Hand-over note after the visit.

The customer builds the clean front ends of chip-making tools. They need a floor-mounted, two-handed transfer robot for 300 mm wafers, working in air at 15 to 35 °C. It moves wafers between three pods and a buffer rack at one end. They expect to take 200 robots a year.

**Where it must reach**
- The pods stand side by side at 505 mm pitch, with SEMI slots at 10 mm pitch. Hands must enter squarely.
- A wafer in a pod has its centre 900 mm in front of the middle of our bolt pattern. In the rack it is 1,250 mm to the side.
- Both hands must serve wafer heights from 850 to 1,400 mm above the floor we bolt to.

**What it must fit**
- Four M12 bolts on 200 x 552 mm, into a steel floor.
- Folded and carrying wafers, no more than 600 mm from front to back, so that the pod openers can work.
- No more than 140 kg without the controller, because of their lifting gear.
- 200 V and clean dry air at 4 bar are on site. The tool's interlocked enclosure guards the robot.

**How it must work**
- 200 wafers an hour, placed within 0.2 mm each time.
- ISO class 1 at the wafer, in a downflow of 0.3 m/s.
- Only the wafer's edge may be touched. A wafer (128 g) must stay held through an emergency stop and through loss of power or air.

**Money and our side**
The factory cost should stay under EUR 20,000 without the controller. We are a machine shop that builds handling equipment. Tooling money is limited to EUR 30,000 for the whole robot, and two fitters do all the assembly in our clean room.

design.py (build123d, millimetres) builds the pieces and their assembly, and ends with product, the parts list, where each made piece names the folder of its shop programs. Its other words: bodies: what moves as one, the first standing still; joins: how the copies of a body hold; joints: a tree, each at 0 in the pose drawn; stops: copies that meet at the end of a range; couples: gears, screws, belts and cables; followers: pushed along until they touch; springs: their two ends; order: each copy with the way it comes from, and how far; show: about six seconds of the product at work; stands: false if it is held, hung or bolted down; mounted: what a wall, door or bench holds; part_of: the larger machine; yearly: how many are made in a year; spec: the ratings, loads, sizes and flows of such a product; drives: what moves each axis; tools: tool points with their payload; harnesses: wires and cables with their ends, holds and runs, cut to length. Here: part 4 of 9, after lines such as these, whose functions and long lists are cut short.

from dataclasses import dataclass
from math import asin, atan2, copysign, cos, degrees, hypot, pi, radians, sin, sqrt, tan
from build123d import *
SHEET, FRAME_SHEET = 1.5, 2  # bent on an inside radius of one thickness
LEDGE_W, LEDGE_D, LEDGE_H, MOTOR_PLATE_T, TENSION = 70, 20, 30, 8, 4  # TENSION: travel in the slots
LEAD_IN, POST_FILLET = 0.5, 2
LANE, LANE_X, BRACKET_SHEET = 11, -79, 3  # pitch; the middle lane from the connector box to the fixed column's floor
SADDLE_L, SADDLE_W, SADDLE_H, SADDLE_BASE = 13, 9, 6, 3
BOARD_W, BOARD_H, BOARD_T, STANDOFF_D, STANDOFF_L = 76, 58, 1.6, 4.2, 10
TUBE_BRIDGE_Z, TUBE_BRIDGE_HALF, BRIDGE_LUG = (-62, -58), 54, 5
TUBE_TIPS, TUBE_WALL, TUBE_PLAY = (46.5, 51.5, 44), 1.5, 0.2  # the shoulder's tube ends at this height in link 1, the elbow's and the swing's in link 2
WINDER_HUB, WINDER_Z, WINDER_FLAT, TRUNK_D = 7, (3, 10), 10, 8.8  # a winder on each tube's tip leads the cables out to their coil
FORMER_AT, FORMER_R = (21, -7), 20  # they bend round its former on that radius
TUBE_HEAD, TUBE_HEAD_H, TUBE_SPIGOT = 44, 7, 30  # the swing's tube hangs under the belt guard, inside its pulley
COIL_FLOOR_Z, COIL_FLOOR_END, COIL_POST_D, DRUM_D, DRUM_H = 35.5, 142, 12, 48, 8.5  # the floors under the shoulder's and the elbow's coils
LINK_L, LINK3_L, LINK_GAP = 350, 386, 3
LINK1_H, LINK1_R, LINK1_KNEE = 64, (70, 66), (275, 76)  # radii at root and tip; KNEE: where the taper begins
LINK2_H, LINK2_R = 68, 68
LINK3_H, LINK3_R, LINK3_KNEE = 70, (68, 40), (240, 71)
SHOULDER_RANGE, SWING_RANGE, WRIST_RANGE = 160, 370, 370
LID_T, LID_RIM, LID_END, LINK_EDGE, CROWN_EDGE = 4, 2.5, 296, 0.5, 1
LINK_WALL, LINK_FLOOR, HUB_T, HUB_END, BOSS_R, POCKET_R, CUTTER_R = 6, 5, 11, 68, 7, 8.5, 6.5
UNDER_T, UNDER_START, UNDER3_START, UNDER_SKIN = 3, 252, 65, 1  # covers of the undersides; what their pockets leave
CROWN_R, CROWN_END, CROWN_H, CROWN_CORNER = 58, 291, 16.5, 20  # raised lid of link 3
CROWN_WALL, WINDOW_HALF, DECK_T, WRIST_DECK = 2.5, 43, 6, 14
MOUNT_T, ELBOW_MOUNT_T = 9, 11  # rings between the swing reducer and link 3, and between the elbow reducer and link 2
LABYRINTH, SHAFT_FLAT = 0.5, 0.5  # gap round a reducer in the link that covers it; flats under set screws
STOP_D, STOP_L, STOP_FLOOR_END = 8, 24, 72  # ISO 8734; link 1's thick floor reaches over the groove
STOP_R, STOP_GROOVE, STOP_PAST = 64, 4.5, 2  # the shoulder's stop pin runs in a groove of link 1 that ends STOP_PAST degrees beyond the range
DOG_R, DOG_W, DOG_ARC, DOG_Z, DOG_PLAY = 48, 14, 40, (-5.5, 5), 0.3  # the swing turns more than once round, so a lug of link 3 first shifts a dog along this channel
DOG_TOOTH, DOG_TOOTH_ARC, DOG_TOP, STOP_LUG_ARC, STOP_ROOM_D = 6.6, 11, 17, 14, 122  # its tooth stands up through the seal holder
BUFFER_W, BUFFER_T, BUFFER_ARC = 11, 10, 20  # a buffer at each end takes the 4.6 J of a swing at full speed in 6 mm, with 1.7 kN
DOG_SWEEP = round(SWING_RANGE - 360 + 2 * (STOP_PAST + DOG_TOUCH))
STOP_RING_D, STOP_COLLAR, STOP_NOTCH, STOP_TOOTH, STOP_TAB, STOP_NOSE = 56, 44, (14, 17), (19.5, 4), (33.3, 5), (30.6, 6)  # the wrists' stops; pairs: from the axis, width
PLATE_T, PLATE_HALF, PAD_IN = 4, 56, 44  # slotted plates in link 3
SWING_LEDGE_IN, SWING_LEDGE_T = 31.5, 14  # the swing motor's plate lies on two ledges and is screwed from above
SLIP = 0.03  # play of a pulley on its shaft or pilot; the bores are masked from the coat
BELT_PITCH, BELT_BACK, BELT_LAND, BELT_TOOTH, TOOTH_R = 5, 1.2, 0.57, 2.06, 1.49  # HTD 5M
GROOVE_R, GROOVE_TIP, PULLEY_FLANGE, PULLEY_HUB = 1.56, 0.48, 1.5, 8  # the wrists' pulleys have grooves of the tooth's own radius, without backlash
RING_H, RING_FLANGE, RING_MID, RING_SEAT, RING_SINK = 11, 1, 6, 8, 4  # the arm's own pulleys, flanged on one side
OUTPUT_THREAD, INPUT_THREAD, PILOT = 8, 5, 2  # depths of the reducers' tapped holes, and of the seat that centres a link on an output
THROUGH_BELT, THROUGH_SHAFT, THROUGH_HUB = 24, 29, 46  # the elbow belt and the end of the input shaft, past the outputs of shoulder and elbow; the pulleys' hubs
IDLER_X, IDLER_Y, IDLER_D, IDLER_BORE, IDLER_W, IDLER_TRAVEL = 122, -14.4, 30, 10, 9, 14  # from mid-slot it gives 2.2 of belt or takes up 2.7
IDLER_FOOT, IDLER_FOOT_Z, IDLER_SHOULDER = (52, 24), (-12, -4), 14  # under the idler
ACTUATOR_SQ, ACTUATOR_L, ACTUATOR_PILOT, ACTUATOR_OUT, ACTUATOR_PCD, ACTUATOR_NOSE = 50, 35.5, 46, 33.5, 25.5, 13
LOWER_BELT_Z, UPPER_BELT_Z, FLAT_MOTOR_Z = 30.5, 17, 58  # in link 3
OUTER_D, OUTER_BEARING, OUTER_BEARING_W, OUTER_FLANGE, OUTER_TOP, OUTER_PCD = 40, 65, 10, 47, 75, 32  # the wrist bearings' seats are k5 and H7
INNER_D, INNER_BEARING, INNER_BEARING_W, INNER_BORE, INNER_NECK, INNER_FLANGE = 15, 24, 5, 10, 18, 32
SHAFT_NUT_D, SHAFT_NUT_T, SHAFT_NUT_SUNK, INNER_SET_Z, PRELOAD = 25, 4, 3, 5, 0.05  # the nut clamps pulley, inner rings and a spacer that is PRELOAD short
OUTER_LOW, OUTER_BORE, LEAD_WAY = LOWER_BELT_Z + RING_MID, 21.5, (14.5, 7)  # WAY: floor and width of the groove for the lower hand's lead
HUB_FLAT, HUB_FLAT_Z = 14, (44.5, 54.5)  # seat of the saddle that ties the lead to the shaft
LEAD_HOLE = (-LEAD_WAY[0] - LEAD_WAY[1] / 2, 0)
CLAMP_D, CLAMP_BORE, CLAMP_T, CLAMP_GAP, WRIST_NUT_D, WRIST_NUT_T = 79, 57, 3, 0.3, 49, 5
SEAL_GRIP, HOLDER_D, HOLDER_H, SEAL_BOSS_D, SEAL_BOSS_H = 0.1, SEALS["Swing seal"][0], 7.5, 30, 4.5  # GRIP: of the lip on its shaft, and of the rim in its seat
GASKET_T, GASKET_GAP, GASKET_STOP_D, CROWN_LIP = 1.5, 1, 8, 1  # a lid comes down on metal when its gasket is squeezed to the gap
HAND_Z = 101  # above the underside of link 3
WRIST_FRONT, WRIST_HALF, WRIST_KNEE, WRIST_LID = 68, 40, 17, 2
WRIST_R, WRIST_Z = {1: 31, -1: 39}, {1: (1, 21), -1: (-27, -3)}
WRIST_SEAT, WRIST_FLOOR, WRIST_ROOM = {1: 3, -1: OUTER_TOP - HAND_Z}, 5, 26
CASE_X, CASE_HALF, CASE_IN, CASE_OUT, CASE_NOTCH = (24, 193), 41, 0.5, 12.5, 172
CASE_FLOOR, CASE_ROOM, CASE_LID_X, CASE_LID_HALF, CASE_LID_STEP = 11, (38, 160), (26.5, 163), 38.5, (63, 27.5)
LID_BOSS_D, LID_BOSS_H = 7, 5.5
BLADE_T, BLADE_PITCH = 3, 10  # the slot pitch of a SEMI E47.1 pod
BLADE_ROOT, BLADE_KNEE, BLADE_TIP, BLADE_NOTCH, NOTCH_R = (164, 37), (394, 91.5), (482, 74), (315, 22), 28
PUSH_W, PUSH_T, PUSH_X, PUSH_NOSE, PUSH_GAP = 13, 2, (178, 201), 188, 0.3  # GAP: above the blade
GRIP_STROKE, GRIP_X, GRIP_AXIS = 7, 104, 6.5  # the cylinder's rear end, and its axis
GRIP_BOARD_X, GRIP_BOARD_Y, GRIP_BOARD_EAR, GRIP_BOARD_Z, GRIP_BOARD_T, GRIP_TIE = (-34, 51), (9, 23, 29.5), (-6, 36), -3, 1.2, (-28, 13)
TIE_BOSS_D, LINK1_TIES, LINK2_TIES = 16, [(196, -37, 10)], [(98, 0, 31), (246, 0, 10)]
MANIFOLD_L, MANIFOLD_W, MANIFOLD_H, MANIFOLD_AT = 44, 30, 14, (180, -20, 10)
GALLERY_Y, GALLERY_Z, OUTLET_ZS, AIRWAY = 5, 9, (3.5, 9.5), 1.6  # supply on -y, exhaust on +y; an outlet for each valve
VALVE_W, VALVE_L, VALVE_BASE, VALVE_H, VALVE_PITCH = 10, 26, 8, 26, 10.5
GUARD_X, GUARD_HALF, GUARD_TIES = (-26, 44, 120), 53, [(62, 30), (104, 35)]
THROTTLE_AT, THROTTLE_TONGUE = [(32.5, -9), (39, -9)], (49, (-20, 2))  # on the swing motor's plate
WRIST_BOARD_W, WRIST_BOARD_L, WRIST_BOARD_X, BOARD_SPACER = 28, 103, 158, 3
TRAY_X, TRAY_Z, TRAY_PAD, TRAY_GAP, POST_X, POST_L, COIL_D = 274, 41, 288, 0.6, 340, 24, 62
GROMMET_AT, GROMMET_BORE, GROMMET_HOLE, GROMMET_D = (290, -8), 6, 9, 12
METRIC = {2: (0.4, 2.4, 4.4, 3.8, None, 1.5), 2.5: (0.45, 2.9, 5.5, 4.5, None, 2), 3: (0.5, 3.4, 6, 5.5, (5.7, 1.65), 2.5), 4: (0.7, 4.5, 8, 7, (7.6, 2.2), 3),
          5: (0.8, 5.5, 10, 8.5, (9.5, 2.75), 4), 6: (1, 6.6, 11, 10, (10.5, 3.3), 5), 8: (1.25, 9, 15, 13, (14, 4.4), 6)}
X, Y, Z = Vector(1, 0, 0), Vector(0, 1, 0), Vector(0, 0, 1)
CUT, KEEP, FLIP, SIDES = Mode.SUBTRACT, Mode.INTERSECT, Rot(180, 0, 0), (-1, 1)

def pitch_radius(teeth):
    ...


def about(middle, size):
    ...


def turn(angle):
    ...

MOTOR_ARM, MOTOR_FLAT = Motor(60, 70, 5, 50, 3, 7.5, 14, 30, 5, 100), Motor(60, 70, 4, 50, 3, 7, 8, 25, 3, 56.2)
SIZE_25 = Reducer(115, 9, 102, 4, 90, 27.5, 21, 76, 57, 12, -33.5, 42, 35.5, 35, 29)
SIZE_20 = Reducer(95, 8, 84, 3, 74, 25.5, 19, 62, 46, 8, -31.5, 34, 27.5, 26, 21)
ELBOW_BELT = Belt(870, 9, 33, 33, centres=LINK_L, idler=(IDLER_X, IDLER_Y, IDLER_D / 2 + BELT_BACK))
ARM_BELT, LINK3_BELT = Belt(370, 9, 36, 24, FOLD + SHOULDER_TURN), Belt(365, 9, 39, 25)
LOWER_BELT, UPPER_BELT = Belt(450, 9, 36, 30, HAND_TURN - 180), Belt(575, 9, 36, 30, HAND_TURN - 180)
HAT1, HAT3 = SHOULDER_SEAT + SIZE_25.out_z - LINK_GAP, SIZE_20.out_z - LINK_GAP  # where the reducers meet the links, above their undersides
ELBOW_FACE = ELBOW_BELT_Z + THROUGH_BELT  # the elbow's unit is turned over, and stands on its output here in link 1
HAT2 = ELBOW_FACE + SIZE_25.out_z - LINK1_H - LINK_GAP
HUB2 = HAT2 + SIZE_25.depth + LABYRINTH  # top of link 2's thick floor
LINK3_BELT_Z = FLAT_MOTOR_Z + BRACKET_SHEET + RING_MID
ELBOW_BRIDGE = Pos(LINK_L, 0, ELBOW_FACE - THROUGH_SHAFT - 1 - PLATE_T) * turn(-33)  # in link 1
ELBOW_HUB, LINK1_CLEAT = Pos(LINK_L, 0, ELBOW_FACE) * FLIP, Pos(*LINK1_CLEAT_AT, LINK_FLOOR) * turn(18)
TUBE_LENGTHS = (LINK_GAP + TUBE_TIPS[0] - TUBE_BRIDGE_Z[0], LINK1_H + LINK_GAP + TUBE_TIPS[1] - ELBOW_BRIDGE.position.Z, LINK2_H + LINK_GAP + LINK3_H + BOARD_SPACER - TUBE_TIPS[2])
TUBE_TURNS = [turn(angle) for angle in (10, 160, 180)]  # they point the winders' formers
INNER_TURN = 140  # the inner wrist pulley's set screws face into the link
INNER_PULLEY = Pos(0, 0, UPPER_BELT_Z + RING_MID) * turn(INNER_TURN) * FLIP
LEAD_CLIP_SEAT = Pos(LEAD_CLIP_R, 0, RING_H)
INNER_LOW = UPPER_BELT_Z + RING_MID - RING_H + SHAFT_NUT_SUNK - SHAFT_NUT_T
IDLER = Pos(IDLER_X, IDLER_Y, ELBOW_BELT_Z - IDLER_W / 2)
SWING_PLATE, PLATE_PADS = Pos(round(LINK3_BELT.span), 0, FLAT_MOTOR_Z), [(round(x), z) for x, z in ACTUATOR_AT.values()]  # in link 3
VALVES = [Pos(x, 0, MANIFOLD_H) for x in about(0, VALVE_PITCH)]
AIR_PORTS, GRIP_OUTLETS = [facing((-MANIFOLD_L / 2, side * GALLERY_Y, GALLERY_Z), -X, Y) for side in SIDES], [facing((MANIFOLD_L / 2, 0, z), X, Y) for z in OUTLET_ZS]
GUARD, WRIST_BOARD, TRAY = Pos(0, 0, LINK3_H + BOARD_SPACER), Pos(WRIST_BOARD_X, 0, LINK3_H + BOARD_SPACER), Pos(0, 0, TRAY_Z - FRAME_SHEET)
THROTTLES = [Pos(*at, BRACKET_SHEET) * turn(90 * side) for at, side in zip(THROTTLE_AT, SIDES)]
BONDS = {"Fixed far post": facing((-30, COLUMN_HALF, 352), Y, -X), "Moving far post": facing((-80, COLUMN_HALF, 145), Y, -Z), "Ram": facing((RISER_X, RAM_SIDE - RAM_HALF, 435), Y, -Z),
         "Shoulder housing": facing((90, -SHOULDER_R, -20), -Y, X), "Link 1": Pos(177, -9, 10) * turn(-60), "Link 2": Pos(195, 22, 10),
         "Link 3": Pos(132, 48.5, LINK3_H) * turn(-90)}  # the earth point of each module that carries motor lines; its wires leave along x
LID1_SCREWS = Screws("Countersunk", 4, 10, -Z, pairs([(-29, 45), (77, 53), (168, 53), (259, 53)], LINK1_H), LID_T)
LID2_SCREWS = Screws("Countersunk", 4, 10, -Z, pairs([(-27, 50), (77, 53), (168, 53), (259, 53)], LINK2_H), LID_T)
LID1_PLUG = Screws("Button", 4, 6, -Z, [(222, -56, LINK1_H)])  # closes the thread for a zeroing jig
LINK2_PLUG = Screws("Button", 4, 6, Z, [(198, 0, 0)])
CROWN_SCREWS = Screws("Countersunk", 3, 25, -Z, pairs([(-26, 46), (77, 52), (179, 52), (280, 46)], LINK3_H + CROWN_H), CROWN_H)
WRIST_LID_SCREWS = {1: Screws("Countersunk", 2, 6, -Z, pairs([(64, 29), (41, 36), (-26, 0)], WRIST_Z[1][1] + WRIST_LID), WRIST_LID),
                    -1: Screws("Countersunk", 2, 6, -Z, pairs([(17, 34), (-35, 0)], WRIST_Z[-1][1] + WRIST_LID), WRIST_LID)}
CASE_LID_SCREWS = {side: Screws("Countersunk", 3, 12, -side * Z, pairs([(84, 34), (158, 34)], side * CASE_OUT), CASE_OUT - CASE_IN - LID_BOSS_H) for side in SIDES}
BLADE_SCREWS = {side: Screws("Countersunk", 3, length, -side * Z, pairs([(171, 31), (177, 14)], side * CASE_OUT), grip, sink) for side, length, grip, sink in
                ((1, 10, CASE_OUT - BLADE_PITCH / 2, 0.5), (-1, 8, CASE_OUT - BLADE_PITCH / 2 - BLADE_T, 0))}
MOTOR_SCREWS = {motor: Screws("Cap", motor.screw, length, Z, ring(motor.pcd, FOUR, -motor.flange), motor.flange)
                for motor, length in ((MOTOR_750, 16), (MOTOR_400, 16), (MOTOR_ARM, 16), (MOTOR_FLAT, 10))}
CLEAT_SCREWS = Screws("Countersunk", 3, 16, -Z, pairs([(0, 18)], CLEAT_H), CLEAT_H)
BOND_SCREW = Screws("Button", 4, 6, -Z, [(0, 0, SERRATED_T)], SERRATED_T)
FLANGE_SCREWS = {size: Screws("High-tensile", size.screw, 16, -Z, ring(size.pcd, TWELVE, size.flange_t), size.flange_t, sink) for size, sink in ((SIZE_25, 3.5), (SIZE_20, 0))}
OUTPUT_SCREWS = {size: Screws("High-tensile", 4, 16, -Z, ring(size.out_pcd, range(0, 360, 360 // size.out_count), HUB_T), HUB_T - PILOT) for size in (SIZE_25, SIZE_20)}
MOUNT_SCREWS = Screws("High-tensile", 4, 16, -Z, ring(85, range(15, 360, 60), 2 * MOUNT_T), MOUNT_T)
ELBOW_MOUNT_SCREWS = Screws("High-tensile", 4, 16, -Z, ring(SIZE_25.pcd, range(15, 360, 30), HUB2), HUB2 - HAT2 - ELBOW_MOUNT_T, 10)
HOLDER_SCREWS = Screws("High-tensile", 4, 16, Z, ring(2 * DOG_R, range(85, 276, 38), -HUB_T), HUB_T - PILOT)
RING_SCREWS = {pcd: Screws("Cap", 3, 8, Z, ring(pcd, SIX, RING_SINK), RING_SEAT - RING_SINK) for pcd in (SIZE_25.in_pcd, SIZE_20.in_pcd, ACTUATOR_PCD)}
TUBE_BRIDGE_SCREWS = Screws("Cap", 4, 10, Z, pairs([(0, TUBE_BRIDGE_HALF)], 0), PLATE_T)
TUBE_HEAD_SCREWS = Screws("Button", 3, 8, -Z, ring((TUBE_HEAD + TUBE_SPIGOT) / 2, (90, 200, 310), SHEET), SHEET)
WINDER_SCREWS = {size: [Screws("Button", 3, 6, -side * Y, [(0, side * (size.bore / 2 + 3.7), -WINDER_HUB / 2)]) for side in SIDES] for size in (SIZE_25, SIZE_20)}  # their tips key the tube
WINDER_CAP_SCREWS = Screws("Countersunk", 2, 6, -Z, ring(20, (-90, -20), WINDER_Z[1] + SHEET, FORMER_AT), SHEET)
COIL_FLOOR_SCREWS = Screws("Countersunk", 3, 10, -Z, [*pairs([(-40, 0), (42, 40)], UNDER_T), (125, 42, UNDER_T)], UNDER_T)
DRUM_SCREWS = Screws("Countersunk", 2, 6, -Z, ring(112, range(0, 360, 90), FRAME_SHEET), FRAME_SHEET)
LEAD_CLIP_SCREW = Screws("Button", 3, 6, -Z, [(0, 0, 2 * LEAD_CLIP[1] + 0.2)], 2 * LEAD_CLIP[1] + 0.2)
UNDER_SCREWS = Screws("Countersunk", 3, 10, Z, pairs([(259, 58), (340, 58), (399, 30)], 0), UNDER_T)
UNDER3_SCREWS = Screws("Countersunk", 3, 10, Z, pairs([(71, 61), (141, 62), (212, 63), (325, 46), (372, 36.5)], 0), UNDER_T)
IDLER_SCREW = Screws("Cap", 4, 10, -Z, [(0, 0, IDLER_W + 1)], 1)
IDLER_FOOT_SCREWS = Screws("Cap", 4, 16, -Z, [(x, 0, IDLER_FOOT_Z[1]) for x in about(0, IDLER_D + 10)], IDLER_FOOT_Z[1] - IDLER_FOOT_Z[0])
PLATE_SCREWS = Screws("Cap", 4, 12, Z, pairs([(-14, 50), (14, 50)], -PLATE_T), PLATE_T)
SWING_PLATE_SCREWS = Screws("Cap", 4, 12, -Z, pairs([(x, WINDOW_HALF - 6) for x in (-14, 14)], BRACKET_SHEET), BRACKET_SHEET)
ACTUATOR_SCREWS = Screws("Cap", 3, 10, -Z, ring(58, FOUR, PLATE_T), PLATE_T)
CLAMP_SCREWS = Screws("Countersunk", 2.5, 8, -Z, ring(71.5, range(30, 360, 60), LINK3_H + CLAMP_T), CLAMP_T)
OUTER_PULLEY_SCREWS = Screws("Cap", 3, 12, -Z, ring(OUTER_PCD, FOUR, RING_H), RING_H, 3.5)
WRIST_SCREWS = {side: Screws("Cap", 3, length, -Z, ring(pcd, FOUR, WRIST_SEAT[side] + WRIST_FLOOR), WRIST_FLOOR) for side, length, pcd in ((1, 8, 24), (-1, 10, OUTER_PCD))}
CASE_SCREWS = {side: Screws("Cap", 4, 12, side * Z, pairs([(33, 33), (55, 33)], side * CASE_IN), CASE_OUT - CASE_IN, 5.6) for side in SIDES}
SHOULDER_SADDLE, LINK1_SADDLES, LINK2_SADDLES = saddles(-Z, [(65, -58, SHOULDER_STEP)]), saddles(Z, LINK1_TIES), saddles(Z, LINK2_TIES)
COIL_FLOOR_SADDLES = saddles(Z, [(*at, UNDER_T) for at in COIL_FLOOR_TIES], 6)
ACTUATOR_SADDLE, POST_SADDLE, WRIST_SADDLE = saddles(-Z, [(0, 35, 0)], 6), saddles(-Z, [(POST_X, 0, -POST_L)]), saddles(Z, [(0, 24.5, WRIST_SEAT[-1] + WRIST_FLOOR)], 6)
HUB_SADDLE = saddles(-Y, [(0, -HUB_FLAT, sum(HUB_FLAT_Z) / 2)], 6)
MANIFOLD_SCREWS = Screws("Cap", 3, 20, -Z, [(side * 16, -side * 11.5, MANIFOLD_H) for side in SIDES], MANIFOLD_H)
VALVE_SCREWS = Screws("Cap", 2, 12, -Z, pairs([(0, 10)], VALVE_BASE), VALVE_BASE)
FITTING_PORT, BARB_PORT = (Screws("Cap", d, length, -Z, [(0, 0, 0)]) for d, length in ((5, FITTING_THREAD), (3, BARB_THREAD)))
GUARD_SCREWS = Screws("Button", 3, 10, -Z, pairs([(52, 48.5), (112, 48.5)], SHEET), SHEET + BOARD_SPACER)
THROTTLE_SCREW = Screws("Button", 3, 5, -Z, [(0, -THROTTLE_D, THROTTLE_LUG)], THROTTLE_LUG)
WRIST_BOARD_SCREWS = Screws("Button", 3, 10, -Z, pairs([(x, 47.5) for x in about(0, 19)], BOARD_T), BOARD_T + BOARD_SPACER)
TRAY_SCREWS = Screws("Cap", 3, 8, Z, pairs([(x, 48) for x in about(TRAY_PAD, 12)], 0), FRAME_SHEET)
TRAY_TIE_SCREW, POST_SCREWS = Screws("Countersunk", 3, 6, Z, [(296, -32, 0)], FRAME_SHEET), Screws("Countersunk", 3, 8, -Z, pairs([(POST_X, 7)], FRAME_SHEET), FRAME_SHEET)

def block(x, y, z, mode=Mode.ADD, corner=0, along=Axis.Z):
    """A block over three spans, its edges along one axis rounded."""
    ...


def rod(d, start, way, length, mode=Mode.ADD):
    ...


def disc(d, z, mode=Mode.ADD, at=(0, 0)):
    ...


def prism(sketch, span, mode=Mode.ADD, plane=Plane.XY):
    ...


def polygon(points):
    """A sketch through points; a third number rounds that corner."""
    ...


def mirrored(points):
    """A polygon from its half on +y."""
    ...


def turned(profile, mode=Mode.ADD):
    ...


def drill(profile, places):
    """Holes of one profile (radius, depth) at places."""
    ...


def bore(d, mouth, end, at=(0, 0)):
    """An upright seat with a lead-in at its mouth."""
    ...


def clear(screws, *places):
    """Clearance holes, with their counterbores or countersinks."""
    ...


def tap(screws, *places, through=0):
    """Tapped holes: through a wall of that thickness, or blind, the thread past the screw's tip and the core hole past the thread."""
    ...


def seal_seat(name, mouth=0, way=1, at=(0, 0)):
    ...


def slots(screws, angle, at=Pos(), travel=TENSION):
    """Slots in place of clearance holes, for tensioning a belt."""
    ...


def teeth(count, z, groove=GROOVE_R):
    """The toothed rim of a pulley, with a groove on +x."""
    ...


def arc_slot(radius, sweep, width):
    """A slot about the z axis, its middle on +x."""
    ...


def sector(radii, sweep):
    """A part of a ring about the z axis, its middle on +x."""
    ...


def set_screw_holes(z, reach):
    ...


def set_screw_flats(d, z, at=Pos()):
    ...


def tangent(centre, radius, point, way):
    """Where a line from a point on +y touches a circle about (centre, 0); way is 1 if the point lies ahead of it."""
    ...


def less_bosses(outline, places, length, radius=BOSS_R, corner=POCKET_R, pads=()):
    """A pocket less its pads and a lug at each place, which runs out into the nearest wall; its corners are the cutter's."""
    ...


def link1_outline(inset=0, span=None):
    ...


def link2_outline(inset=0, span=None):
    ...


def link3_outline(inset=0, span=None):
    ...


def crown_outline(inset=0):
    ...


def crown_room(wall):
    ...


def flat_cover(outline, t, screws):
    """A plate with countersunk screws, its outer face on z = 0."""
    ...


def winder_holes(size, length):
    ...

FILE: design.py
def make_joint_tube():
    """The swing's tube; its bell mouth ends flush with the belt guard"""
    r, head, spigot, length = SIZE_20.bore / 2 - 1, TUBE_HEAD / 2, TUBE_SPIGOT / 2, TUBE_LENGTHS[2]
    inside = r - TUBE_WALL
    with BuildPart() as tube:
        turned([(spigot - 0.5, -SHEET), (spigot, -SHEET), (spigot, 0), (head, 0), (head, TUBE_HEAD_H), (r - 0.05, TUBE_HEAD_H), (r - 0.05, length),
                (inside + 1, length), (inside, length - 1), (inside, 5), (inside + 2, 1.5)])
        tap(TUBE_HEAD_SCREWS, TUBE_TURNS[2].inverse() * FLIP, through=TUBE_HEAD_H)
        winder_holes(SIZE_20, length)
    return tube.part


def winder(size):
    """Sits on a tube's tip, at z = 0. The cables are tied round its former, so they lie still in the tube and their coil takes the joint's travel"""
    across = 2 * WINDER_SCREWS[size][1].points[0][1]
    with BuildSketch() as hub:
        RectangleRounded(across, across, (across - WINDER_FLAT) / 2)
    with BuildSketch() as former:
        with Locations((FORMER_AT[0], FORMER_AT[1] / 2)):
            SlotCenterToCenter(-FORMER_AT[1], 2 * FORMER_R - TRUNK_D, rotation=90)
    with BuildPart() as part:
        prism(hub.sketch, (-WINDER_HUB, 0))
        prism(hub.sketch & former.sketch, (0, WINDER_Z[0]))
        prism(former.sketch, WINDER_Z)
        disc(size.bore - 2, (-WINDER_HUB, WINDER_Z[1]), CUT)
        disc(3.5, WINDER_Z, CUT, (FORMER_AT[0] + 11, 0))  # for the tie
        for screws in WINDER_SCREWS[size]:
            tap(screws, through=screws.length)
    return part.part


def make_cable_winder():
    with BuildPart() as part:
        add(winder(SIZE_25))
        tap(WINDER_CAP_SCREWS)
    return part.part


def make_winder_cap():
    """Keeps the cables on the former, and off the lid that turns above them"""
    with BuildPart() as cap:
        disc(2 * FORMER_R + 6, (0, SHEET), at=FORMER_AT)
        block((-FORMER_R, 3 * FORMER_R), (FORMER_AT[1] / 2, FORMER_R), (0, SHEET), CUT)
        fillet(cap.edges().filter_by(Axis.Z).group_by(Axis.Y)[-1], 3)
        clear(WINDER_CAP_SCREWS, Pos(0, 0, -WINDER_Z[1]))
    return cap.part


def make_swing_winder():
    return winder(SIZE_20)


def coil_floor(outline, end, lid_screws):
    return less_bosses(outline(LINK_WALL + TRAY_GAP, (-100, end)), lid_screws.points, LINK_L, BOSS_R + TRAY_GAP)


def make_elbow_belt_guard():
    """Lies over the elbow belt and its idler, carries the shoulder's coil and guides the tube"""
    with BuildPart() as guard:
        prism(coil_floor(link1_outline, COIL_FLOOR_END, LID1_SCREWS), (0, UNDER_T))
        disc(SIZE_25.bore - 2 + 2 * TUBE_PLAY, (0, UNDER_T), CUT)
        block((IDLER_X - IDLER_FOOT[0] / 2, LINK_L), about(IDLER_Y, IDLER_TRAVEL + 9), (0, UNDER_T), CUT, POCKET_R)  # the belt is tensioned through it
        clear(COIL_FLOOR_SCREWS)
        tap(COIL_FLOOR_SADDLES, through=UNDER_T)
    return guard.part


def make_coil_drum():
    """Carries the elbow's coil, keeps it off the reducer's spinning shaft and guides the tube"""
    with BuildPart() as drum:
        prism(coil_floor(link2_outline, HUB_END, LID2_SCREWS), (0, FRAME_SHEET))
        disc(DRUM_D, (0, DRUM_H))
        disc(DRUM_D - 2 * FRAME_SHEET, (0, DRUM_H - FRAME_SHEET), CUT)
        disc(SIZE_25.bore - 2 + TUBE_PLAY, (0, DRUM_H), CUT)
        clear(DRUM_SCREWS)
    return drum.part


def link_body(outline, high):
    with BuildPart() as body:
        prism(outline(), (0, high))
        chamfer(body.edges().filter_by(Plane.XY), LINK_EDGE)
    return body.part


def link_shell(outline, high, lid_screws, hub, hub_end, ties, earth, tip, seats=()):
    """A link that is open upward under its lid, and downward at its tip; hub: the top of its root's thick floor; tip: the underside of its tip's roof; seats: of a bridge there."""
    with BuildPart() as link:
        add(link_body(outline, high))
        for start, floor in ((-100, hub), (hub_end, LINK_FLOOR)):
            prism(less_bosses(outline(LINK_WALL, (start, LID_END - 4)), lid_screws.points, LINK_L), (floor, high), CUT)
        for x, y, z in ties.points:
            disc(TIE_BOSS_D, (0, z - SADDLE_BASE), at=(x, y))
        rod(TIE_BOSS_D, earth.position, -Z, earth.position.Z)
        tap(BOND_SCREW, earth)
        for lugs, roof in ((seats, tip), *(((), z) for _, _, z in seats[:1])):
            prism(less_bosses(outline(LINK_WALL, (UNDER_START + 24, 500)), [*UNDER_SCREWS.points[2:], *lugs], LINK_L, BRIDGE_LUG), (0, roof), CUT)
        prism(outline(LID_RIM, (-100, LID_END)), (high - LID_T - GASKET_GAP, high), CUT)
        for x, y, _ in lid_screws.points:
            disc(GASKET_STOP_D, (high - LID_T - GASKET_GAP, high - LID_T), at=(x, y))
        prism(outline(LID_RIM, (UNDER_START, 500)), (0, UNDER_T), CUT)
        for screws in (lid_screws, UNDER_SCREWS, ties):
            tap(screws)
    return link.part


def make_link_1():
    seats = [tuple((entry * Pos(0, 0, -PLATE_T)).position) for entry in TUBE_BRIDGE_SCREWS.entries(ELBOW_BRIDGE)]
    with BuildPart() as link:
        add(link_shell(link1_outline, LINK1_H, LID1_SCREWS, HAT1 + HUB_T, STOP_FLOOR_END, LINK1_SADDLES, BONDS["Link 1"], ELBOW_FACE - HUB_T, seats))
        tap(TUBE_BRIDGE_SCREWS, ELBOW_BRIDGE)
        for x, y, _ in COIL_FLOOR_SCREWS.points:
            disc(COIL_POST_D, (LINK_FLOOR, COIL_FLOOR_Z), at=(x, y))
        tap(COIL_FLOOR_SCREWS, Pos(0, 0, COIL_FLOOR_Z))
        for seal, at, mouth, face, way in (("Shoulder seal", (0, 0), 0, HAT1, 1), ("Elbow seal", (LINK_L, 0), LINK1_H, ELBOW_FACE, -1)):  # each end lies on a reducer's output
            disc(SIZE_25.body + 2 * LABYRINTH, (mouth, face), CUT, at)
            seal_seat(seal, mouth, way, at)
            bore(SIZE_25.out_d, face, face + way * PILOT, at)
            disc(THROUGH_HUB + 2, (face, face + way * HUB_T), CUT, at)
        clear(OUTPUT_SCREWS[SIZE_25], Pos(0, 0, HAT1), ELBOW_HUB)
        prism(arc_slot(STOP_R, SHOULDER_RANGE + 2 * STOP_PAST, STOP_D + 1), (0, STOP_GROOVE), CUT)
        block(about(IDLER_X, IDLER_FOOT[0]), about(IDLER_Y, IDLER_FOOT[1]), (0, IDLER.position.Z + IDLER_FOOT_Z[0]), corner=POCKET_R)
        tap(IDLER_FOOT_SCREWS, IDLER)
        tap(CLEAT_SCREWS, LINK1_CLEAT, through=LINK_FLOOR)
    return link.part


def dog_channel():
    return arc_slot(DOG_R, DOG_SWEEP + DOG_ARC + 2 * BUFFER_ARC, DOG_W)


def make_link_2():
    tip, seat, guide = Pos(LINK_L, 0, LINK2_H), SIZE_20.out_d / 2, (SIZE_20.bore - 2 + TUBE_PLAY) / 2
    with BuildPart() as link:
        add(link_shell(link2_outline, LINK2_H, LID2_SCREWS, HUB2, HUB_END, LINK2_SADDLES, BONDS["Link 2"], LINK2_H - HUB_T))
        disc(SIZE_25.flange + 2 * LABYRINTH, (0, HAT2 + ELBOW_MOUNT_T), CUT)
        bore(SIZE_25.body, HAT2 + ELBOW_MOUNT_T, HUB2)
        clear(ELBOW_MOUNT_SCREWS)
        tap(DRUM_SCREWS, Pos(0, 0, HUB2))
        add(tip * Pos(0, 0, -PILOT) * make_ring(SIZE_20.body + 2 * LABYRINTH, HOLDER_D + 0.1, PILOT), mode=CUT)
        prism(Pos(LINK_L, 0) * dog_channel(), (LINK2_H + DOG_Z[0], LINK2_H), CUT)
        clear(HOLDER_SCREWS, tip)
        for x, y, _ in MANIFOLD_SCREWS.points:
            disc(TIE_BOSS_D, (0, MANIFOLD_AT[2]), at=(MANIFOLD_AT[0] + x, MANIFOLD_AT[1] + y))
        tap(MANIFOLD_SCREWS, Pos(MANIFOLD_AT))
        clear(OUTPUT_SCREWS[SIZE_20], tip * FLIP)
        drill([(seat + LEAD_IN, 0), (seat, LEAD_IN), (seat, PILOT), (guide, PILOT), (guide, HUB_T)], [tip])
        tap(LINK2_PLUG, through=LINK_FLOOR)
    return link.part


def make_link_3():
    deck, seat, ledge = LINK3_H - DECK_T, HAT3 + MOUNT_T, (SWING_PLATE.position.X, FLAT_MOTOR_Z - SWING_LEDGE_T, 44, SWING_LEDGE_IN)
    pads = [(z, polygon([(end, side * y, 4) for end, y in zip(about(x, length) + about(x, -length), (inner, inner, 2 * PAD_IN, 2 * PAD_IN))]))
            for x, z, length, inner in (ledge, *((*pad, 44, PAD_IN) for pad in PLATE_PADS), (TRAY_PAD, TRAY_Z, 24, PAD_IN)) for side in SIDES]
    pads.append((LINK3_H - WRIST_DECK, link3_outline(0, (LINK3_L - LINK3_R[1], 500))))
    well = SIZE_20.flange + 2
    with BuildSketch() as stop_room:  # inside the swing's seal; the lug left in it meets the dog's tooth with a flat face
        Circle(STOP_ROOM_D / 2)
        add(turn(180) * sector((SIZE_20.body / 2, STOP_ROOM_D), STOP_LUG_ARC), mode=CUT)
        fillet(stop_room.vertices().sort_by(Axis.X)[:2], 5.5)
    with BuildPart() as link:
        add(link_body(link3_outline, LINK3_H))
        for roof in sorted({deck, *(z for z, _ in pads)}):  # open downward, with pads for the motor plates and the tray
            prism(less_bosses(link3_outline(LINK_WALL, (UNDER3_START + 4, 500)), UNDER3_SCREWS.points, LINK3_L, 3, pads=[pad for z, pad in pads if z < roof]), (0, roof), CUT)
        prism(link3_outline(LID_RIM, (UNDER3_START, 500)), (0, UNDER_T), CUT)
        block((20, CROWN_END - 16), (-WINDOW_HALF, WINDOW_HALF), (FLAT_MOTOR_Z, LINK3_H), CUT, POCKET_R)
        disc(well, (seat + MOUNT_T, LINK3_H), CUT)
        disc(well, (0, seat), CUT)
        bore(SIZE_20.body, seat, seat + MOUNT_T)
        clear(MOUNT_SCREWS, Pos(0, 0, HAT3))
        prism(stop_room.sketch, (0, DOG_TOP - LINK_GAP + 1), CUT)
        disc(HOLDER_D + 2, (0, HOLDER_H - LINK_GAP + 1), CUT)
        seal_seat("Swing seal")
        bore(OUTER_BEARING, LINK3_H, LINK3_H - OUTER_BEARING_W, (LINK3_L, 0))
        disc(CLAMP_BORE, (LINK3_H - WRIST_DECK, LINK3_H), CUT, (LINK3_L, 0))
        tap(CLAMP_SCREWS, Pos(LINK3_L, 0))
        tap(SWING_PLATE_SCREWS, SWING_PLATE)
        tap(PLATE_SCREWS, *(Pos(x, 0, z) for x, z in PLATE_PADS))
        tap(GUARD_SCREWS, GUARD)
        tap(BOND_SCREW, BONDS["Link 3"], through=DECK_T)
        tap(WRIST_BOARD_SCREWS, WRIST_BOARD)
        tap(TRAY_SCREWS, TRAY)
        tap(CROWN_SCREWS)
        tap(UNDER3_SCREWS)
    return link.part


def make_stop_dog():
    """Its foot is shut in the greased channel, so it can't tip"""
    inside, outside = about(DOG_R, DOG_W - DOG_PLAY)
    with BuildPart() as dog:
        prism(sector((inside, outside), DOG_ARC), (DOG_Z[0], DOG_Z[1] - DOG_PLAY))
        prism(sector((outside - DOG_TOOTH + DOG_PLAY, outside), DOG_TOOTH_ARC), (0, DOG_TOP))
    return dog.part


def make_stop_buffer():
    """Its flat end, on +x, meets the dog; the channel leaves it a quarter of its room to swell"""
    nose = BUFFER_ARC + degrees((DOG_W - BUFFER_W - 0.1) / 2 / DOG_R)
    with BuildPart() as buffer:
        prism(arc_slot(DOG_R, 2 * nose, BUFFER_W), about(0, BUFFER_T))
        block((0, 2 * DOG_R), (-DOG_R, 0), about(0, BUFFER_T), CUT)
    return buffer.part


def make_stop_ring():
    """Lies loose on a wrist's pulley. Its tab meets the stop block, and then the end of the pulley's notch meets its tooth"""
    with BuildPart() as part:
        disc(STOP_RING_D, (0, SHEET))
        block((0, STOP_TAB[0]), about(0, STOP_TAB[1]), (0, SHEET), corner=0.5)
        disc(STOP_COLLAR + 0.3, (0, SHEET), CUT)
        block((-STOP_TOOTH[0], 2 - STOP_RING_D / 2), about(0, STOP_TOOTH[1]), (0, SHEET), corner=0.5)
    return part.part


def make_stop_block():
    """Hangs under the tray, between the runs of the wrists' belts; the upper hand's lead is tied to its foot"""
    (back, front), half, (reach, wide) = about(POST_X, 12), 12, STOP_NOSE
    with BuildPart() as part:
        prism(mirrored([(back, half, 2), (front, half, 2), (front, wide / 2, 3.5), (LINK3_L - reach, wide / 2)]), (-POST_L, 0))
        tap(POST_SCREWS)
        tap(POST_SADDLE)
    return part.part


def reducer_mount(size, t, screws, at=Pos()):
    """Is screwed to a reducer's flange from below, so that the link can be screwed to it from above"""
    with BuildPart() as mount:
        disc(size.flange, (0, t))
        disc(size.body + 0.2, (0, t), CUT)
        tap(FLANGE_SCREWS[size], FLIP, through=t)
        tap(screws, at, through=t)
    return mount.part


def make_reducer_mount():
    return reducer_mount(SIZE_20, MOUNT_T, MOUNT_SCREWS)


def make_elbow_mount():
    return reducer_mount(SIZE_25, ELBOW_MOUNT_T, ELBOW_MOUNT_SCREWS, Pos(0, 0, -HAT2))


def make_seal_holder():
    """Stands in a groove on the tip of link 2 and roofs the stop dog's channel; the swing's seal runs on its rim"""
    with BuildPart() as holder:
        disc(HOLDER_D, (-PILOT, HOLDER_H))
        chamfer(holder.edges().sort_by(Axis.Z)[-1], LEAD_IN)
        disc(SIZE_20.body + 2, (-PILOT, HOLDER_H), CUT)
        prism(dog_channel(), DOG_Z, CUT)
        prism(arc_slot(DOG_R + (DOG_W - DOG_TOOTH) / 2, DOG_SWEEP + DOG_TOOTH_ARC + BUFFER_ARC, DOG_TOOTH), (0, HOLDER_H), CUT)
        tap(HOLDER_SCREWS, through=PILOT + HOLDER_H)
    return holder.part


def lid_gasket(outline):
    with BuildPart() as gasket:
        prism(outline(LID_RIM + 0.2, (-100, LID_END - 0.2)), (0, GASKET_T))
        prism(outline(LINK_WALL, (-100, LID_END - 4)), (0, GASKET_T), CUT)
    return gasket.part


def make_link_1_gasket():
    return lid_gasket(link1_outline)


def make_link_2_gasket():
    return lid_gasket(link2_outline)


def make_link_3_gasket():
    with BuildPart() as gasket:
        prism(crown_outline(CROWN_LIP + 0.2), (0, GASKET_T))
        prism(crown_room(CROWN_WALL + 2), (0, GASKET_T), CUT)
        clear(CROWN_SCREWS, Pos(0, 0, -LINK3_H))
    return gasket.part


def make_link_1_lid():
    with BuildPart() as lid:
        add(flat_cover(link1_outline(LID_RIM + 0.2, (-100, LID_END - 0.2)), LID_T, LID1_SCREWS))
        tap(LID1_PLUG, Pos(0, 0, -LINK1_H), through=LID_T)
    return lid.part


def make_link_2_lid():
    return flat_cover(link2_outline(LID_RIM + 0.2, (-100, LID_END - 0.2)), LID_T, LID2_SCREWS)


def make_link_3_lid():
    with BuildPart() as lid:
        prism(crown_outline(), (0, CROWN_H))
        fillet(lid.edges().group_by(Axis.Z)[-1], CROWN_EDGE)
        prism(crown_room(CROWN_WALL + 1), (0, CROWN_H - CROWN_WALL), CUT)
        prism(crown_outline(CROWN_LIP), (0, GASKET_GAP), CUT)
        clear(CROWN_SCREWS, Pos(0, 0, -LINK3_H))
    return lid.part


def make_link_1_cover():
    return flat_cover(link1_outline(LID_RIM + 0.2, (UNDER_START + 0.2, 500)), UNDER_T, UNDER_SCREWS)


def make_link_2_cover():
    return flat_cover(link2_outline(LID_RIM + 0.2, (UNDER_START + 0.2, 500)), UNDER_T, UNDER_SCREWS)


def make_link_3_cover():
    """Pocketed under the swing motor and under the upper hand's coil"""
    with BuildPart() as cover:
        add(flat_cover(link3_outline(LID_RIM + 0.2, (UNDER3_START + 0.2, 500)), UNDER_T, UNDER3_SCREWS))
        block(about(SWING_PLATE.position.X, MOTOR_FLAT.square + TENSION + 1), about(0, MOTOR_FLAT.square + 4), (UNDER_SKIN, UNDER_T), CUT, CUTTER_R)
        prism(less_bosses(link3_outline(LINK_WALL, (POST_X - 8, 500)), UNDER3_SCREWS.points[8:], LINK3_L, 3), (UNDER_SKIN, UNDER_T), CUT)
    return cover.part


def make_flat_motor_plate():
    """Its tongue carries both speed controllers"""
    end, half, (tip, (near, far)) = MOTOR_FLAT.square / 2, WINDOW_HALF - 0.5, THROTTLE_TONGUE
    with BuildPart() as plate:
        prism(polygon([(-end, -half, 6), (end, -half, 3), (end, near, 3), (tip, near, 3), (tip, far, 3), (end, far, 3), (end, half, 6), (-end, half, 6)]), (0, BRACKET_SHEET))
        disc(MOTOR_FLAT.pilot + 0.2, (0, BRACKET_SHEET), CUT)
        tap(MOTOR_SCREWS[MOTOR_FLAT], through=BRACKET_SHEET)
        tap(THROTTLE_SCREW, *THROTTLES, through=BRACKET_SHEET)
        slots(SWING_PLATE_SCREWS, 0)
    return plate.part


def make_actuator_plate():
    with BuildPart() as plate:
        block(about(0, ACTUATOR_SQ + 4), (-PLATE_HALF, PLATE_HALF), (0, PLATE_T), corner=6)
        disc(ACTUATOR_PILOT, (0, PLATE_T), CUT)
        clear(ACTUATOR_SCREWS)
        slots(PLATE_SCREWS, 0, Pos(0, 0, PLATE_T))
        tap(ACTUATOR_SADDLE, through=PLATE_T)
    return plate.part

def make_valve_manifold():
    """Galleries for supply and exhaust run under both valves; each valve's middle port leads to an outlet of its own"""
    with BuildPart() as manifold:
        block(about(0, MANIFOLD_L), about(0, MANIFOLD_W), (0, MANIFOLD_H))
        tap(FITTING_PORT, *AIR_PORTS)
        tap(BARB_PORT, *GRIP_OUTLETS)
        for port in AIR_PORTS:
            rod(FITTING_PORT.d - METRIC[FITTING_PORT.d][0], port.position, X, (MANIFOLD_L + VALVE_PITCH) / 2 + AIRWAY, CUT)
        for valve, outlet in zip(VALVES, GRIP_OUTLETS):
            x = valve.position.X
            rod(BARB_PORT.d - METRIC[BARB_PORT.d][0], outlet.position, -X, MANIFOLD_L / 2 - x + AIRWAY, CUT)
            for y, z in ((-GALLERY_Y, GALLERY_Z), (0, outlet.position.Z), (GALLERY_Y, GALLERY_Z)):
                disc(AIRWAY, (z, MANIFOLD_H), CUT, (x, y))
        tap(VALVE_SCREWS, *VALVES)
        clear(MANIFOLD_SCREWS)
    return manifold.part


def make_belt_guard():
    """Holds the swing's tube, and carries the arm's wires over the swing belt and past the motor's pulley"""
    back, knee, front = GUARD_X
    with BuildPart() as guard:
        prism(mirrored([(back, -back, 6), (knee, GUARD_HALF, 6), (front, GUARD_HALF, 3)]), (0, SHEET))
        disc(TUBE_SPIGOT + TUBE_PLAY, (0, SHEET), CUT)
        wide = round(2 * LINK3_BELT.radii[1]) + 10
        block((SWING_PLATE.position.X - (wide + TENSION) / 2, front + wide), about(0, wide), (0, SHEET), CUT, 20)
        for x, y, _ in CROWN_SCREWS.points[2:4]:  # round the lid's lugs
            block(about(x, 24), about(y, 12), (0, SHEET), CUT, 3)
        with Locations(*((x, y + 5 * side) for x, y in GUARD_TIES for side in SIDES)):  # for cable ties
            Box(4, 2.5, 2 * SHEET, mode=CUT)
        clear(TUBE_HEAD_SCREWS)
        clear(GUARD_SCREWS)
    return guard.part


def make_loop_tray():
    """The lower hand's lead lies on it, clear of the belts, and winds round the outer wrist shaft"""
    with BuildPart() as tray:
        prism(less_bosses(link3_outline(LINK_WALL + TRAY_GAP, (TRAY_X, 500)), UNDER3_SCREWS.points[6:], LINK3_L, 3 + TRAY_GAP), (0, FRAME_SHEET))
        disc(OUTER_D - 0.5, (0, FRAME_SHEET), CUT, (LINK3_L, 0))
        disc(GROMMET_HOLE, (0, FRAME_SHEET), CUT, GROMMET_AT)
        for screws in (TRAY_SCREWS, TRAY_TIE_SCREW, POST_SCREWS):
            clear(screws)
    return tray.part


def make_wrist_board():
    with BuildPart() as board:
        block(about(0, WRIST_BOARD_W), about(0, WRIST_BOARD_L), (0, BOARD_T), corner=2)
        for x, y, _ in WRIST_BOARD_SCREWS.points:
            disc(3.2, (0, BOARD_T), CUT, (x, y))
    return board.part


def make_idler_slide():
    """Pushed along its slots, it presses the idler on the back of the elbow belt"""
    with BuildPart() as slide:
        block(about(0, IDLER_FOOT[0]), about(0, IDLER_FOOT[1]), IDLER_FOOT_Z, corner=3)
        disc(IDLER_SHOULDER, (IDLER_FOOT_Z[1], 0))
        disc(IDLER_BORE, (0, IDLER_W - 0.2))
        tap(IDLER_SCREW)
        slots(IDLER_FOOT_SCREWS, 90, travel=IDLER_TRAVEL)
    return slide.part


def ring_pulley(count, hole, groove=GROOVE_R):
    """Flanged on its face at z = 0; the two pulleys of a belt are flanged on opposite sides"""
    disc(round(2 * pitch_radius(count)) + 2, (0, RING_FLANGE))
    teeth(count, (RING_FLANGE, RING_H), groove)
    disc(hole, (0, RING_H), CUT)


def input_pulley(count, hole, pilot, pcd, groove=GROOVE_R):
    with BuildPart() as pulley:
        ring_pulley(count, hole, groove)
        bore(pilot + SLIP, RING_H, RING_SEAT)
        disc(pcd + 6.5, (0, RING_SINK), CUT)
        clear(RING_SCREWS[pcd])
    return pulley.part


def make_shoulder_pulley():
    return input_pulley(ARM_BELT.driven, SIZE_25.bore, SIZE_25.in_d, SIZE_25.in_pcd)


def make_joint_pulley():
    """Its hub lifts the belt over the swing motor; the tube's head lies in its top."""
    seat = HAT3 - SIZE_20.in_z - (LINK3_BELT_Z - RING_MID)
    with BuildPart() as pulley:
        ring_pulley(LINK3_BELT.driven, SIZE_20.bore)
        disc(TUBE_HEAD + 4, (seat + RING_SEAT - RING_H, 0))
        disc(SIZE_20.bore, (seat, 0), CUT)
        bore(SIZE_20.in_d + SLIP, seat + RING_SEAT - RING_H, seat)
        disc(SIZE_20.in_pcd + 6.5, (seat + RING_SEAT - RING_SINK, RING_H), CUT)
        disc(TUBE_HEAD + 2, (RING_H - TUBE_HEAD_H, RING_H), CUT)
        clear(RING_SCREWS[SIZE_20.in_pcd], Pos(0, 0, seat + RING_SEAT) * FLIP)
    return pulley.part


def make_actuator_pulley():
    return input_pulley(LOWER_BELT.driver, 12, ACTUATOR_OUT, ACTUATOR_PCD, TOOTH_R)


def make_through_pulley():
    """One at each end of the elbow belt, its hub toward the reducer's output."""
    with BuildPart() as pulley:
        disc(THROUGH_HUB, (-PULLEY_HUB, 0))
        ring_pulley(ELBOW_BELT.driver, SIZE_25.shaft)
        bore(SIZE_25.shaft + SLIP, RING_H, -PULLEY_HUB)
        set_screw_holes(-PULLEY_HUB / 2, SIZE_25.shaft)
    return pulley.part


def stop_collar(high, angle):
    """A stop ring turns on it, with its tooth in the notch at that angle."""
    (floor, wide), rim = STOP_NOTCH, STOP_COLLAR / 2
    disc(STOP_COLLAR, (-high, 0))
    prism(turn(angle) * mirrored([(floor, wide / 2, 3), (rim, wide / 2)]), (-high, 0), CUT)


def make_outer_wrist_pulley():
    high = TRAY_Z - FRAME_SHEET - LABYRINTH - OUTER_LOW
    with BuildPart() as pulley:
        ring_pulley(LOWER_BELT.driven, OUTER_BORE, TOOTH_R)
        stop_collar(high, 180)
        disc(OUTER_D - 2, (-high, 0), CUT)
        clear(OUTER_PULLEY_SCREWS)
    return pulley.part


def make_inner_wrist_pulley():
    sleeve = UPPER_BELT_Z + RING_MID - OUTER_LOW  # bears on the lower bearing's inner ring
    with BuildPart() as pulley:
        disc(INNER_NECK, (sleeve, 0))
        ring_pulley(UPPER_BELT.driven, INNER_D, TOOTH_R)
        stop_collar(-sleeve - RING_H - LABYRINTH, INNER_TURN - 180)
        disc(SHAFT_NUT_D + 1, (RING_H - SHAFT_NUT_SUNK, RING_H), CUT)
        bore(INNER_D + SLIP, sleeve, RING_H)
        set_screw_holes(INNER_SET_Z, 2 * INNER_D)
        tap(LEAD_CLIP_SCREW, LEAD_CLIP_SEAT)
    return pulley.part


def make_outer_wrist_shaft():
    r, seat = OUTER_D / 2, LINK3_H - OUTER_BEARING_W
    with BuildPart() as shaft:
        turned([(OUTER_BORE / 2, OUTER_LOW), (r - 1.05, OUTER_LOW), (r - 1.05, seat - 7), (r, seat - 6), (r, LINK3_H), (OUTER_FLANGE / 2, LINK3_H), (OUTER_FLANGE / 2, OUTER_TOP), (OUTER_BORE / 2, OUTER_TOP)])
        bore(INNER_BEARING, OUTER_LOW, OUTER_LOW + INNER_BEARING_W)
        bore(INNER_BEARING, OUTER_TOP, OUTER_TOP - INNER_BEARING_W)
        block((-LEAD_WAY[0], -OUTER_FLANGE), about(0, LEAD_WAY[1]), (OUTER_LOW + 7, LINK3_H - 0.1), CUT, 3.4, Axis.X)  # way of the lower hand's wires and tube
        disc(LEAD_WAY[1] - 0.5, (LINK3_H - LEAD_WAY[1], OUTER_TOP), CUT, LEAD_HOLE)
        block(about(0, OUTER_D), (-OUTER_D, -HUB_FLAT), HUB_FLAT_Z, CUT)
        tap(HUB_SADDLE, through=HUB_FLAT - INNER_NECK / 2)
        tap(OUTER_PULLEY_SCREWS, Pos(0, 0, OUTER_LOW) * FLIP)
        tap(WRIST_SCREWS[-1], Pos(0, 0, HAND_Z))
    return shaft.part


def make_inner_wrist_shaft():
    low, top = INNER_LOW, HAND_Z + WRIST_SEAT[1]
    r, neck, bore = INNER_D / 2, INNER_NECK / 2, INNER_BORE / 2
    with BuildPart() as shaft:
        turned([(bore + 1, low), (r - 0.5, low), (r, low + 0.5), (r, OUTER_TOP), (neck - 0.3, OUTER_TOP), (neck, OUTER_TOP + 1), (neck, HAND_Z - CASE_IN),
                (INNER_FLANGE / 2, HAND_Z - CASE_IN), (INNER_FLANGE / 2, top), (bore + 1, top), (bore, top - 1), (bore, low + 1)])
        set_screw_flats(INNER_D, RING_MID + 1, INNER_PULLEY)
        tap(WRIST_SCREWS[1], Pos(0, 0, HAND_Z), through=WRIST_SEAT[1] + CASE_IN)
    return shaft.part


def make_bearing_spacer():
    with BuildPart() as spacer:
        z = about((OUTER_LOW + OUTER_TOP) / 2, OUTER_TOP - OUTER_LOW - 2 * INNER_BEARING_W - PRELOAD)
        disc(INNER_NECK, z)
        disc(INNER_D + 0.1, z, CUT)
    return spacer.part


def ring_nut(d, outside, high):
    with BuildPart() as nut:
        disc(outside, (0, high))
        disc(d, (0, high), CUT)
        with PolarLocations((outside + d) / 4, 4, 45):  # for a pin spanner
            Cylinder(1.1, 2 * (high - 2), mode=CUT)
    return nut.part


def make_wrist_nut():  # M40 x 1
    return ring_nut(OUTER_D, WRIST_NUT_D, WRIST_NUT_T)


def make_shaft_nut():  # M15 x 1
    return ring_nut(INNER_D, SHAFT_NUT_D, SHAFT_NUT_T)


def make_bearing_clamp():
    with BuildPart() as clamp:
        disc(CLAMP_D, (CLAMP_GAP, CLAMP_T))
        disc(OUTER_BEARING - 0.2, (0, CLAMP_GAP))  # only this land bears, on the outer ring
        seal_seat("Outer wrist seal", CLAMP_T, -1)
        clear(CLAMP_SCREWS, Pos(0, 0, -LINK3_H))
    return clamp.part


# ---- Hands
def wrist_outline(side, front=WRIST_FRONT):
    with BuildSketch() as outline:
        Circle(WRIST_R[side])
        add(mirrored([tangent(0, WRIST_R[side], (WRIST_KNEE, WRIST_HALF), 1), (WRIST_KNEE, WRIST_HALF), (WRIST_FRONT, WRIST_HALF, 1)]))
        with Locations((front, 0)):
            Rectangle(WRIST_FRONT, 3 * WRIST_HALF, align=(Align.MIN, Align.CENTER), mode=CUT)
    return outline.sketch


def wrist(side, pilot, bore):
    z, floor = WRIST_Z[side], WRIST_SEAT[side] + WRIST_FLOOR
    with BuildPart() as part:
        prism(wrist_outline(side), z)
        block((CASE_X[0], WRIST_FRONT), (-CASE_HALF, CASE_HALF), (0, side * CASE_OUT), CUT)  # step for the gripper case
        disc(2 * WRIST_R[side] - 18, (floor, z[1]), CUT)  # room for the wires
        block((0, WRIST_FRONT - 8), about(0, WRIST_ROOM), (max(floor, side * CASE_OUT + 1.5) if side > 0 else floor, z[1]), CUT, 6)
        if side > 0:
            block((CASE_ROOM[0], WRIST_FRONT - 8), about(0, WRIST_ROOM), z, CUT, 6)
        disc(pilot, (z[0], WRIST_SEAT[side]), CUT)
        disc(bore, z, CUT)
        clear(WRIST_SCREWS[side])
        tap(CASE_SCREWS[side], through=z[1] - CASE_OUT if side > 0 else 0)
        tap(WRIST_LID_SCREWS[side])
    return part.part


def make_upper_wrist():
    return wrist(1, INNER_FLANGE, INNER_BORE + 2)


def make_lower_wrist():
    with BuildPart() as part:
        add(wrist(-1, OUTER_FLANGE, OUTER_BORE))
        disc(LEAD_WAY[1], WRIST_Z[-1], CUT, LEAD_HOLE)  # for the wires and the tube
        tap(WRIST_SADDLE)
    return part.part


def make_upper_wrist_lid():
    return flat_cover(wrist_outline(1), WRIST_LID, WRIST_LID_SCREWS[1])


def make_lower_wrist_lid():
    with BuildPart() as lid:
        add(flat_cover(wrist_outline(-1, CASE_X[0] - 0.2), WRIST_LID, WRIST_LID_SCREWS[-1]))
        disc(SEAL_BOSS_D, (-SEAL_BOSS_H, 0))
        disc(INNER_NECK + 1, (-SEAL_BOSS_H, 0), CUT)
        seal_seat("Inner wrist seal", -SEAL_BOSS_H)
    return lid.part


def case_lid_outline(inset=0):
    back, front, half = CASE_LID_X[0] + inset, CASE_LID_X[1] - inset, CASE_LID_HALF - inset
    x, y = CASE_LID_STEP[0] + inset, CASE_LID_STEP[1] - inset
    return mirrored([(back, y, 3), (x, y, 3), (x, half, 3), (front, half, 3)])


def gripper_case(side):
    """A tray that is open toward the other hand."""
    blade = BLADE_PITCH / 2 + (BLADE_T if side < 0 else 0)
    with BuildPart() as case:
        block(CASE_X, (-CASE_HALF, CASE_HALF), (side * CASE_IN, side * CASE_OUT))
        prism(case_lid_outline(), (0, side * (CASE_IN + SHEET)), CUT)
        for x, y, _ in CASE_LID_SCREWS[side].points:
            disc(LID_BOSS_D + 0.5, (0, side * (CASE_IN + LID_BOSS_H)), CUT, (x, y))
        block(CASE_ROOM, (-24, 24), (0, side * CASE_FLOOR), CUT, 6)  # room for the grip drive
        block([GRIP_X + x + 0.5 * way for x, way in zip(GRIP_BOARD_EAR, SIDES)], (0, side * (GRIP_BOARD_Y[2] + 0.5)), (0, side * CASE_FLOOR), CUT, 3)
        block((CASE_ROOM[0], WRIST_FRONT - 8), about(0, WRIST_ROOM), (0, side * CASE_OUT), CUT, 6)
        block((BLADE_ROOT[0], CASE_X[1] + 10), about(0, 2 * BLADE_ROOT[1] + 0.1), (0, side * blade), CUT, 3)
        block((CASE_ROOM[1] - 10, CASE_X[1]), about(0, PUSH_W + 2), (0, side * (CASE_FLOOR if side > 0 else blade)), CUT)  # way of the push bar
        block((CASE_LID_X[1] - 4, CASE_X[1]), (-CASE_HALF, CASE_HALF), (0, side * (CASE_IN + 0.6)), CUT)
        if side > 0:
            block((CASE_NOTCH - 3, CASE_X[1] + 10), about(0, PUSH_W + 2), (0, CASE_OUT), CUT, 3)
        for screws in (CASE_SCREWS, CASE_LID_SCREWS, BLADE_SCREWS):
            clear(screws[side])
    return case.part


def make_upper_case():
    return gripper_case(1)


def make_lower_case():
    return gripper_case(-1)
